Subject: Magnetic rack for 0.2 mL PCR tubes

Hello,

We sell bench kit to molecular biology labs. Customers cleaning up DNA with magnetic beads want a magnetic rack for 24 PCR tubes of 0.2 mL. The beads must gather on the side of the tube, above its bottom, so that a pipette can draw off clear liquid. This has to work from 30 to 200 microlitres and take no more than five minutes. People want to see the liquid and the beads in every tube.

The tubes are 6.0 mm across, give or take 0.1, and 21 mm long, with a 7 mm rim. The last 11 mm is a cone of 17 degrees included angle. They come singly or in strips of 8 or 12 at the 9 mm microplate pitch (ANSI/SLAS 4), and multichannel pipettes must line up with them. A tube should go in and come out with less than 1 N.

Two racks should stand side by side on one microplate position, 127.8 by 85.5 mm. Tube mouths should be no more than 50 mm above the bench, so that the hand can rest while pipetting. An empty rack should weigh under 200 g. Users press caps shut in the rack, with up to 70 N on one tube, and it must neither bend nor tip. It should stay put on a wet bench.

It will be used on the bench and in the cold room at 4 °C, splashed with buffer, wiped with 70% ethanol and rinsed in water of up to 60 °C. It won't be autoclaved.

We expect to sell 2,000 a year at a mid-market price: cost matters, but it should last for years. We have a general machine shop with sheet-metal work, printing and bench assembly, and we buy mouldings, castings, profiles, finishing and standard components from outside suppliers.

Regards,
Purchasing, laboratory products

**Design reasoning**

**What the beads and the pipette ask for**

The pull on a bead falls steeply with distance, so each tube needs a strong pole almost touching its wall. The pole must sit beside the cone, high enough to leave the bottom to the pipette and low enough to reach 30 µL. A magnet under the tube would pull the beads to where the tip goes.

The other hard case is a cap pressed shut: 70 N, perhaps on the outer edge of a rim.

**Two rows back to back**

Twenty-four tubes in one row at 9 mm pitch need 216 mm, and the microplate position is 127.8 mm long. Two rows of twelve need 108 mm. With the magnets in a thin wall between the rows, the outer side of every tube stays in view. The user turns the rack round to see the far row.

This gives an I-section: a top flange to hold the tubes, a web for the magnets and a wide base. It is 124 mm long, 37.6 mm wide and 34.8 mm high, plus 1.2 mm of foot. The 8 mm beyond the rows at each end lets the feet stand outside the end tubes.

**One magnet for two tubes**

Separate discs on each side would need 24 magnets in 24 blind pockets. In a 4.8 mm web with a 1 mm floor between pockets, each disc could be only about 2.7 mm long with the same projection. A single rod through the web serves both rows, one pole each, and halves the gluing.

I choose twelve stock N50 rods, 6.35 mm across and 6.35 mm long. Each stands (6.35 − 4.8)/2 = 0.78 mm proud on both sides, so the tube's cone meets the pole and not the web. With a remanence of about 1.4 T, the usual formula for a rod gives 0.56 T on the axis at the tube's inner wall, 0.31 mm from the face. One more millimetre of gap would cut that to 0.38 T.

**Leaning the tube onto its pole**

In an upright hole, the cone falls away from an upright pole at 8.5°, half its angle. Across the 5.75 mm flat of the pole, the gap would open by 5.75 × tan 8.5° = 0.86 mm, and nothing would press the tube inwards. So the bores lean 12°, their lower ends towards the web. The tube's weight then carries it onto the magnet.

The bore is 6.2 mm, which passes a 6.1 mm tube even after anodising has closed it by about 0.04 mm. It is also short, so the tube can turn until its wall lies nearly flat on the pole. The upper inner and lower outer lips are 5.62 mm apart sideways and, below the edge break, 3.39 mm in height. A 6.0 mm tube bears on both when 5.62 cos θ + 3.39 sin θ = 6.0, at a lean of about 7.2°. The wall is then 1.3° off the pole face: it touches near the top and stands 0.06 mm off at the centre.

The rim stands 4.1 mm proud, enough to pinch. The tip hangs 11 mm above the base and 3.8 mm below the magnet's lower edge.

The bore runs 6 mm along its axis, further than the flange is thick. If it stopped at the flange's underside, the fillet between flange and web would stand in the tube's way. The mouth has only a 90° edge break to 6.6 mm, since the tube's cone is its own lead-in.

**A flange that takes a thumb**

The flange is 24.5 mm wide and 3.5 mm thick. A rim pressed down lands 10.5 mm from the middle, on flat metal that ends at 11.25 mm.

The flange is weakest just inboard of the hole centres, 5.7 mm from the middle. An end tube has 12.5 mm of flange beyond its centre, so a tube further in is the harder case, and I let one of its two 3.1 mm bridges carry everything: 70 N × 4.8 mm = 336 N·mm, over 3.1 × 3.5²/6 = 6.3 mm³, gives about 53 MPa in bending. The web keeps only 2.5 mm between magnet seats; one such bridge alone would see 70 × 10.5 / (2.5 × 4.8²/6) = 77 MPa. Aluminium 6061-T6 yields at some 270 MPa, which leaves room for the twist of an off-centre load.

**Why an aluminium profile**

Steel would draw the field away from the tubes. A plastic moulding needs cores in three directions, for two opposite leans and the cross holes, which is much tooling for 2,000 a year. Milling from solid starts with 162 cm³ of metal to keep 50 cm³.

An extruded profile has the I-shape already. A year's need is 2,000 × 0.124 = 248 m, about 300 kg before stock for sawing and milling. Extrusion asks for one constant section, walls within about two to one (3.5 to 7 mm here) and radii at the roots, which are 2.5 mm.

The profile is sawn, then milled on the underside, top face, long edges and ends, so it carries stock there. The tube holes are drilled and reamed at each row's tilt. The magnet seats are drilled straight through from the front, 0.55 mm clear of the upper fillet. The body is then tumbled and hard anodised against wear and splashes.

**Bought parts and assembly**

The magnets and the four polyurethane feet are bought. The seats are 6.5 mm, which leaves room for the coating and epoxy. A press fit would risk chipping the magnets.

1. Degrease the anodised body and lay the web's rear face on a waxed steel plate with a 0.78 mm step.
2. Wet the seats with epoxy and push the rods in from the front, north facing front and rear by turns. Neighbours then attract and draw each other level, where like poles would push each other out of the wet epoxy. The rods cling to the plate, which sets their projection.
3. Cure at room temperature, remove the plate and clean the poles.
4. Press the feet into their 0.8 mm recesses, which keep them from creeping.
5. Try a strip of twelve in each row.

**Check against the brief**

- **24 places, 9 mm pitch, strips of 8 and 12:** met; 99 mm from first to last hole, and a multichannel pipette's tips line up along a row at the same pitch.
- **Liquid and beads in view:** met for one rack, which is turned round to see its far row. The surface of a full 200 µL lies just behind the flange's edge, though most of the liquid shows below it. With two racks side by side, the facing rows are hard to see. Will the buyer accept lifting one rack out to read them?
- **Two racks on a microplate position:** met; 2 × 37.6 = 75.2 mm of the 85.5 mm, and 124 mm of the 127.8 mm.
- **Tube mouths under 50 mm:** met; 40 mm for a 6.0 mm tube, and an estimated 43 mm for one of 6.1 mm.
- **Under 200 g:** met; nominally 154 g. The volume gives about 136 g of aluminium, plus 12 × 1.5 g of magnets.
- **Beads above the bottom:** met for a 6.0 mm tube. A 6.1 mm tube may sit 3 mm higher, which puts the pellet nearer its bottom; to be tested.
- **30 µL:** to be tested for a 6.0 mm tube dropped in freely, whose liquid reaches about 1 mm past the magnet's lower edge. Missed for a tube pushed down until its rim lands, whose liquid ends nearly 2 mm below that edge. It must be eased up again after capping. A 5.9 mm tube sits an estimated 1.5 mm lower than a 6.0 mm one, so its liquid may end just short of the magnet; to be tested. To hold every tube at one height, its rim must rest on the flange before its cone meets the pole, with the magnets lowered to match. Row spacing, flange width and magnet height have to be worked out; the wider gap costs some pull, and a rim that no longer stands proud is harder to pinch, which is to be tested.
- **Five minutes:** to be tested with the tubes borne by their rims, at the wider gap.
- **Under 1 N in and out:** met for a free tube, which drops in under its own weight of 0.001 N. After a hard push the tube wedges, and an estimated 0.5 N frees it; to be tested.
- **70 N without bending:** met for the body. An end foot may have to carry about 56 N on its 5 mm tip, some 3 MPa; to be tested.
- **70 N without tipping:** met for a push straight down anywhere on a rim. The feet's tips reach 62 − 4.5 + 2.5 = 60 mm from the middle, past the outermost edge of an end tube's rim at 53 mm. A 108 mm body would hold the tubes and save about 19 g, but its feet would end 1 mm short of that edge, so the far end could lift. A push on an end tube that slanted outward along the row by more than about 4° would do the same. With 124 mm, a push on the centre of an end tube, 49.5 mm out and 40 mm up, may slant that way by arctan((60 − 49.5)/40), about 15°. Across the rack there is less room: the feet's tips reach 18.8 − 4.5 + 2.5 = 16.8 mm from the middle, a rim's outer edge about 11 mm and its centre 7.4 mm. A push on that centre may slant outward by arctan((16.8 − 7.4)/40), about 13°.
- **Staying put when wet:** to be tested.
- **4 to 60 °C, water, buffer and ethanol:** the magnets bear 80 °C; the epoxy, the feet's adhesive and the nickel on the bare poles are to be tested, as is a life of years.
- **Mid-market price:** not costed; bought parts, machining and finishing have to be priced before the profile's die is ordered.

The slanted seat is a shallow wedge, so small differences in tube diameter show as differences in height. The rows lean opposite ways, which suits a hand but gives a robot two directions of approach. Bleach attacks the aluminium and must be kept off.

**Still open**

Not yet in the model that follows, and holding up its release:

- tubes borne by their rims

The flange's new width, the buyer's answer on the facing rows and the costing are needed before the profile's die is ordered.

design.py (build123d, millimetres) builds the pieces and their assembly, and ends with product, the parts list, where each made piece names the folder of its shop programs. Its other words: bodies: what moves as one, the first standing still; joins: how the copies of a body hold; joints: a tree, each at 0 in the pose drawn; loose: taken away before the rest moves; stops: copies that meet at the end of a range; order: each copy with the way it comes from, and how far; show: about six seconds of the product at work; tube: a soft hose that may be pinched shut; prop: only held or worked on; yearly: how many are made in a year; spec: the ratings, loads, sizes and flows of such a product.

FILE: design.py
"""Magnetic separation rack for 24 PCR tubes of 0.2 mL."""
from math import radians, tan

from build123d import *


# Body: an I-section
LENGTH = 124  # longer than the rows, so that the feet stand outside the end tubes
WIDTH = 37.6
HEIGHT = 34.8
TOP_WIDTH = 24.5
TOP_THICK = 3.5
WEB = 4.8
BASE_THICK = 7
BASE_FLAT = 22  # across the level part, between the two slopes
BASE_EDGE = 3.5
ROOT_R = 2.5
CORNER_R = 3
TOP_EDGE_R = 1
EDGE_BREAK = 0.3  # all round the underside

# Tube holes: plain bores for 0.2 mL PCR tubes, singly or in strips at the 9 mm pitch of ANSI/SLAS 4
PLACES = 12
PITCH = 9
ROW_Y = 7  # from the middle, on the top face
HOLE_D = 6.2  # anodised, it still passes a 6.0 tube that is moulded 0.1 over
HOLE_DEPTH = 6  # along its axis; it runs out in the root fillet
MOUTH_D = 6.6  # an edge break; the tube's own cone is the lead-in
TILT = 12  # steeper than the tube's cone, which thus meets the magnet before the rim meets the top

# Magnets: N50 rods of 1/4 x 1/4 inch through the web, magnetised along their length, a pole to each row of tubes
# North faces front and rear by turns, so that neighbours draw each other level in their seats
# While the epoxy sets they cling to a steel plate, whose step under the web centres them
MAGNET_D = 6.35
MAGNET_LENGTH = 6.35
MAGNET_EDGE_R = 0.3
MAGNET_Z = 25
SEAT_D = 6.5  # with room for the anodising and the epoxy

# Feet: self-adhesive bumpers
FOOT_D = 6
FOOT_TIP_D = 5
FOOT_HIGH = 2
FOOT_INSET = 4.5
RECESS_D = 6.5
RECESS_DEPTH = 0.8

# The user's 0.2 mL PCR tube, without its cap, in one rear hole
TUBE_D = 6
TUBE_LENGTH = 21
TUBE_CONE = 11
TUBE_CONE_ANGLE = 17
TUBE_TIP_R = 1.2
TUBE_WALL = 0.25
RIM_D = 7
RIM_THICK = 0.8
# At rest it has taken up its play: it bears on the bore's upper inner and lower outer edges, and with its cone on the magnet
TUBE_LEAN = 7.2
TUBE_PROUD = 4.1
TUBE_TRAVEL = 22

FRONT, REAR = SIDES = (-1, 1)
PLACE_XS = [(i - (PLACES - 1) / 2) * PITCH for i in range(PLACES)]
FOOT_XYS = [(i * (LENGTH / 2 - FOOT_INSET), j * (WIDTH / 2 - FOOT_INSET)) for j in SIDES for i in SIDES]
STAND = FOOT_HIGH - RECESS_DEPTH  # the underside above the bench
UP, DOWN = (Align.CENTER, Align.CENTER, Align.MIN), (Align.CENTER, Align.CENTER, Align.MAX)


def half_section(stock=0):
    """Corners (y, z) of the section's rear half, with stock on the faces that are milled."""
    fall = (BASE_THICK - BASE_EDGE) / ((WIDTH - BASE_FLAT) / 2)
    return [
        (WIDTH / 2 + stock, -stock),
        (WIDTH / 2 + stock, BASE_EDGE - fall * stock),
        (BASE_FLAT / 2, BASE_THICK),
        (WEB / 2, BASE_THICK),
        (WEB / 2, HEIGHT - TOP_THICK),
        (TOP_WIDTH / 2 + stock, HEIGHT - TOP_THICK),
        (TOP_WIDTH / 2 + stock, HEIGHT + stock),
    ]


def holes(side):
    """The mouths of one row of tube holes, z pointing up and outward along the bore."""
    return [Pos(x, side * ROW_Y, HEIGHT) * Rot(X=-side * TILT) for x in PLACE_XS]


def seats():
    """The middles of the magnet seats, z pointing to the front."""
    return [Pos(x, 0, MAGNET_Z) * Rot(X=90) for x in PLACE_XS]


def make_body():
    with BuildPart() as body:
        with BuildSketch(Plane.YZ) as section:
            Polygon((0, 0), *half_section(), (0, HEIGHT), align=None)
            fillet(section.vertices().group_by(Axis.X)[1], ROOT_R)
            mirror(about=Plane.YZ)
        extrude(amount=LENGTH / 2, both=True)
        fillet([e for e in body.edges().filter_by(Axis.Z) if abs(e.center().Y) > WEB], CORNER_R)
        fillet(body.edges().group_by(Axis.Z)[-1], TOP_EDGE_R)
        chamfer(body.edges().group_by(Axis.Z)[0], EDGE_BREAK)

        # Tube holes, countersunk square to the top face
        with Locations(holes(FRONT) + holes(REAR)):
            Hole(HOLE_D / 2, HOLE_DEPTH)
        with Locations((0, 0, HEIGHT)), GridLocations(PITCH, 2 * ROW_Y, PLACES, 2):
            Cone(0, MOUTH_D / 2, MOUTH_D / 2, align=DOWN, mode=Mode.SUBTRACT)

        # Magnet seats, drilled through the web
        with Locations(seats()):
            Hole(SEAT_D / 2, WEB)

        # Recesses that keep the feet from creeping
        with Locations(FOOT_XYS):
            Cylinder(RECESS_D / 2, RECESS_DEPTH, align=UP, mode=Mode.SUBTRACT)
    return body.part


def make_magnet():
    with BuildPart() as magnet:
        Cylinder(MAGNET_D / 2, MAGNET_LENGTH, align=UP)
        fillet(magnet.edges().filter_by(GeomType.CIRCLE), MAGNET_EDGE_R)
    return magnet.part


def make_foot():
    with BuildPart() as foot:
        Cone(FOOT_TIP_D / 2, FOOT_D / 2, FOOT_HIGH, align=DOWN)
    return foot.part


def make_tube():
    """The origin lies in the mouth."""
    tip_r = TUBE_D / 2 - TUBE_CONE * tan(radians(TUBE_CONE_ANGLE / 2))
    with BuildPart() as tube:
        with BuildSketch(Plane.XZ):
            for inset, mode in ((0, Mode.ADD), (TUBE_WALL, Mode.SUBTRACT)):
                r, z = TUBE_D / 2 - inset, inset - TUBE_LENGTH
                with BuildSketch(mode=mode) as half:
                    Polygon((0, z), (tip_r - inset, z), (r, TUBE_CONE - TUBE_LENGTH), (r, 0), (0, 0), align=None)
                    fillet(half.vertices().group_by(Axis.Y)[0].sort_by(Axis.X)[-1], TUBE_TIP_R - inset)
            with Locations((TUBE_D / 2, -RIM_THICK)):
                Rectangle((RIM_D - TUBE_D) / 2, RIM_THICK, align=Align.MIN)
        revolve(axis=Axis.Z)
    return tube.part


ON_FEET = Pos(Z=STAND)
USED = PLACES // 2  # the place that holds the tube
MID_BORE = ON_FEET * holes(REAR)[USED] * Pos(Z=-TOP_THICK / 2)
TUBE_PLACE = MID_BORE * Rot(X=TILT - TUBE_LEAN) * Pos(Z=TOP_THICK / 2 + TUBE_PROUD)
TUBE_AXIS = list(Plane(TUBE_PLACE).z_dir)
TUBE_MOUTH = list(TUBE_PLACE.position)
TUBE_PUSH = list((TUBE_PLACE * Pos(Y=(RIM_D + TUBE_D) / 4)).position)  # a fingertip on the rim
TUBE_PINCH = list((TUBE_PLACE * Pos(Z=-RIM_THICK / 2)).position)  # two fingers across the rim
OUTER_LIP = [PLACE_XS[USED], ROW_Y + RIM_D / 2, STAND + HEIGHT]
MAGNETS = [f"Magnet-{i + 1}" for i in range(PLACES)]
FEET = [f"Foot-{i + 1}" for i in range(len(FOOT_XYS))]

product = {
    "name": "Magnetic rack for 24 PCR tubes 0.2 mL",
    "yearly": 2000,
    "pieces": {
        "Body": {"folder": "body", "material": "aluminium 6061-T6", "finish": "dark grey anodised aluminium"},
        "Magnet": {"bought": f"MAGNET {MAGNET_D}x{MAGNET_LENGTH}", "material": "magnet NdFeB", "finish": "nickel", "grams": 1.5},
        "Foot": {"bought": f"FOOT {FOOT_D}x{FOOT_HIGH}", "material": "rubber PU", "finish": "black rubber"},
        "PCR tube": {"bought": "PCR tube 0.2 mL", "material": "PP medical", "finish": "clear", "grams": 0.1, "prop": True},
    },
    "bodies": {"rack": ["Body-1"], "tube": ["PCR tube-1"]},
    # Epoxy holds the magnets; the feet stick by their own adhesive film
    "joins": [[copy, "Body-1", "glue"] for copy in MAGNETS + FEET],
    # The tube can also spin, and once lifted off the magnet it can rock in its bore
    "joints": [{"name": "tube", "type": "slide", "on": "rack", "moves": "tube", "at": TUBE_MOUTH, "axis": TUBE_AXIS,
                "range": [0, TUBE_TRAVEL], "loose": True}],
    "stops": [{"joint": "tube", "at": 0, "between": ["PCR tube-1", MAGNETS[USED]]}],
    "order": [
        {"put": ["Body-1"]},
        {"put": MAGNETS, "from": [0, -1, 0], "travel": 25},
        {"put": FEET, "from": [0, 0, -1], "travel": 10},
        {"put": ["PCR tube-1"], "from": TUBE_AXIS, "travel": TUBE_TRAVEL},
    ],
    "show": [{"move": {"tube": TUBE_TRAVEL}, "seconds": 3}, {"move": {"tube": 0}, "seconds": 3}],
    "spec": {
        "size": [LENGTH, WIDTH, HEIGHT + STAND],
        "grams": 154,
        "mates": [["Body-1", "pitch 9"]],  # the holes are plain bores, not the standard conical well
        "wetted": ["PCR tube-1"],
        "meets": ["water", "ethanol"],
        "range_c": [4, 80],
        # A cap pressed shut: from 0.6 N the tube's thin wall gives and its rim lands on the hole's lip; 0.5 N pulls it out again
        "loads": [{"on": "Body-1", "newtons": 70, "way": [0, 0, -1], "at": OUTER_LIP}],
        # Tube forces are the empty tube's weight; cap and tip are not drawn, and their forces are estimates
        "acts": [
            {"act": "tube into hole", "joint": "tube", "from": TUBE_TRAVEL, "to": 0, "grip": "PCR tube-1", "at": TUBE_PUSH,
             "hold": "Body-1", "by": [["PCR tube-1", "Body-1"]], "curve": [[TUBE_TRAVEL, -0.001], [0, -0.001]], "source": "worked"},
            {"act": "snap cap open", "mate": "PCR cap", "from": 0, "to": 3, "at": TUBE_MOUTH, "hold": "PCR tube-1",
             "by": ["the cap's plug in the tube's mouth"], "curve": [[0, 0], [0.5, 15], [3, 0]], "source": "estimate"},
            {"act": "draw off liquid", "mate": "tip 200", "from": 0, "to": 20, "at": TUBE_MOUTH, "hold": "Body-1",
             "by": ["the tip brushing the wall opposite the magnet"], "curve": [[0, 0], [20, 0.1]], "source": "estimate"},
            {"act": "snap cap close", "mate": "PCR cap", "from": 0, "to": 3, "at": TUBE_MOUTH, "hold": "PCR tube-1",
             "by": ["the cap's plug in the tube's mouth"], "curve": [[0, 0], [2.5, 15], [3, 5]], "source": "estimate"},
            {"act": "tube from hole", "joint": "tube", "from": 0, "to": TUBE_TRAVEL, "grip": "PCR tube-1", "at": TUBE_PINCH,
             "hold": "Body-1", "by": [["PCR tube-1", "Body-1"]], "curve": [[0, 0.001], [TUBE_TRAVEL, 0.001]], "source": "worked"},
            {"act": "lift", "mate": "bench", "from": 0, "to": 50, "grip": "Body-1", "at": [0, 0, STAND + HEIGHT - TOP_THICK / 2],
             "curve": [[0, 1.5], [50, 1.5]], "source": "worked"},
        ],
    },
}

if __name__ == "__main__":
    body, magnet, foot, tube = make_body(), make_magnet(), make_foot(), make_tube()
    assembly = Compound(children=[
        ON_FEET * body,  # Body-1
        *[ON_FEET * seat * Pos(Z=-MAGNET_LENGTH / 2) * magnet for seat in seats()],  # Magnet
        *[Location((x, y, FOOT_HIGH)) * foot for x, y in FOOT_XYS],  # Foot
        TUBE_PLACE * tube,  # PCR tube-1
    ])
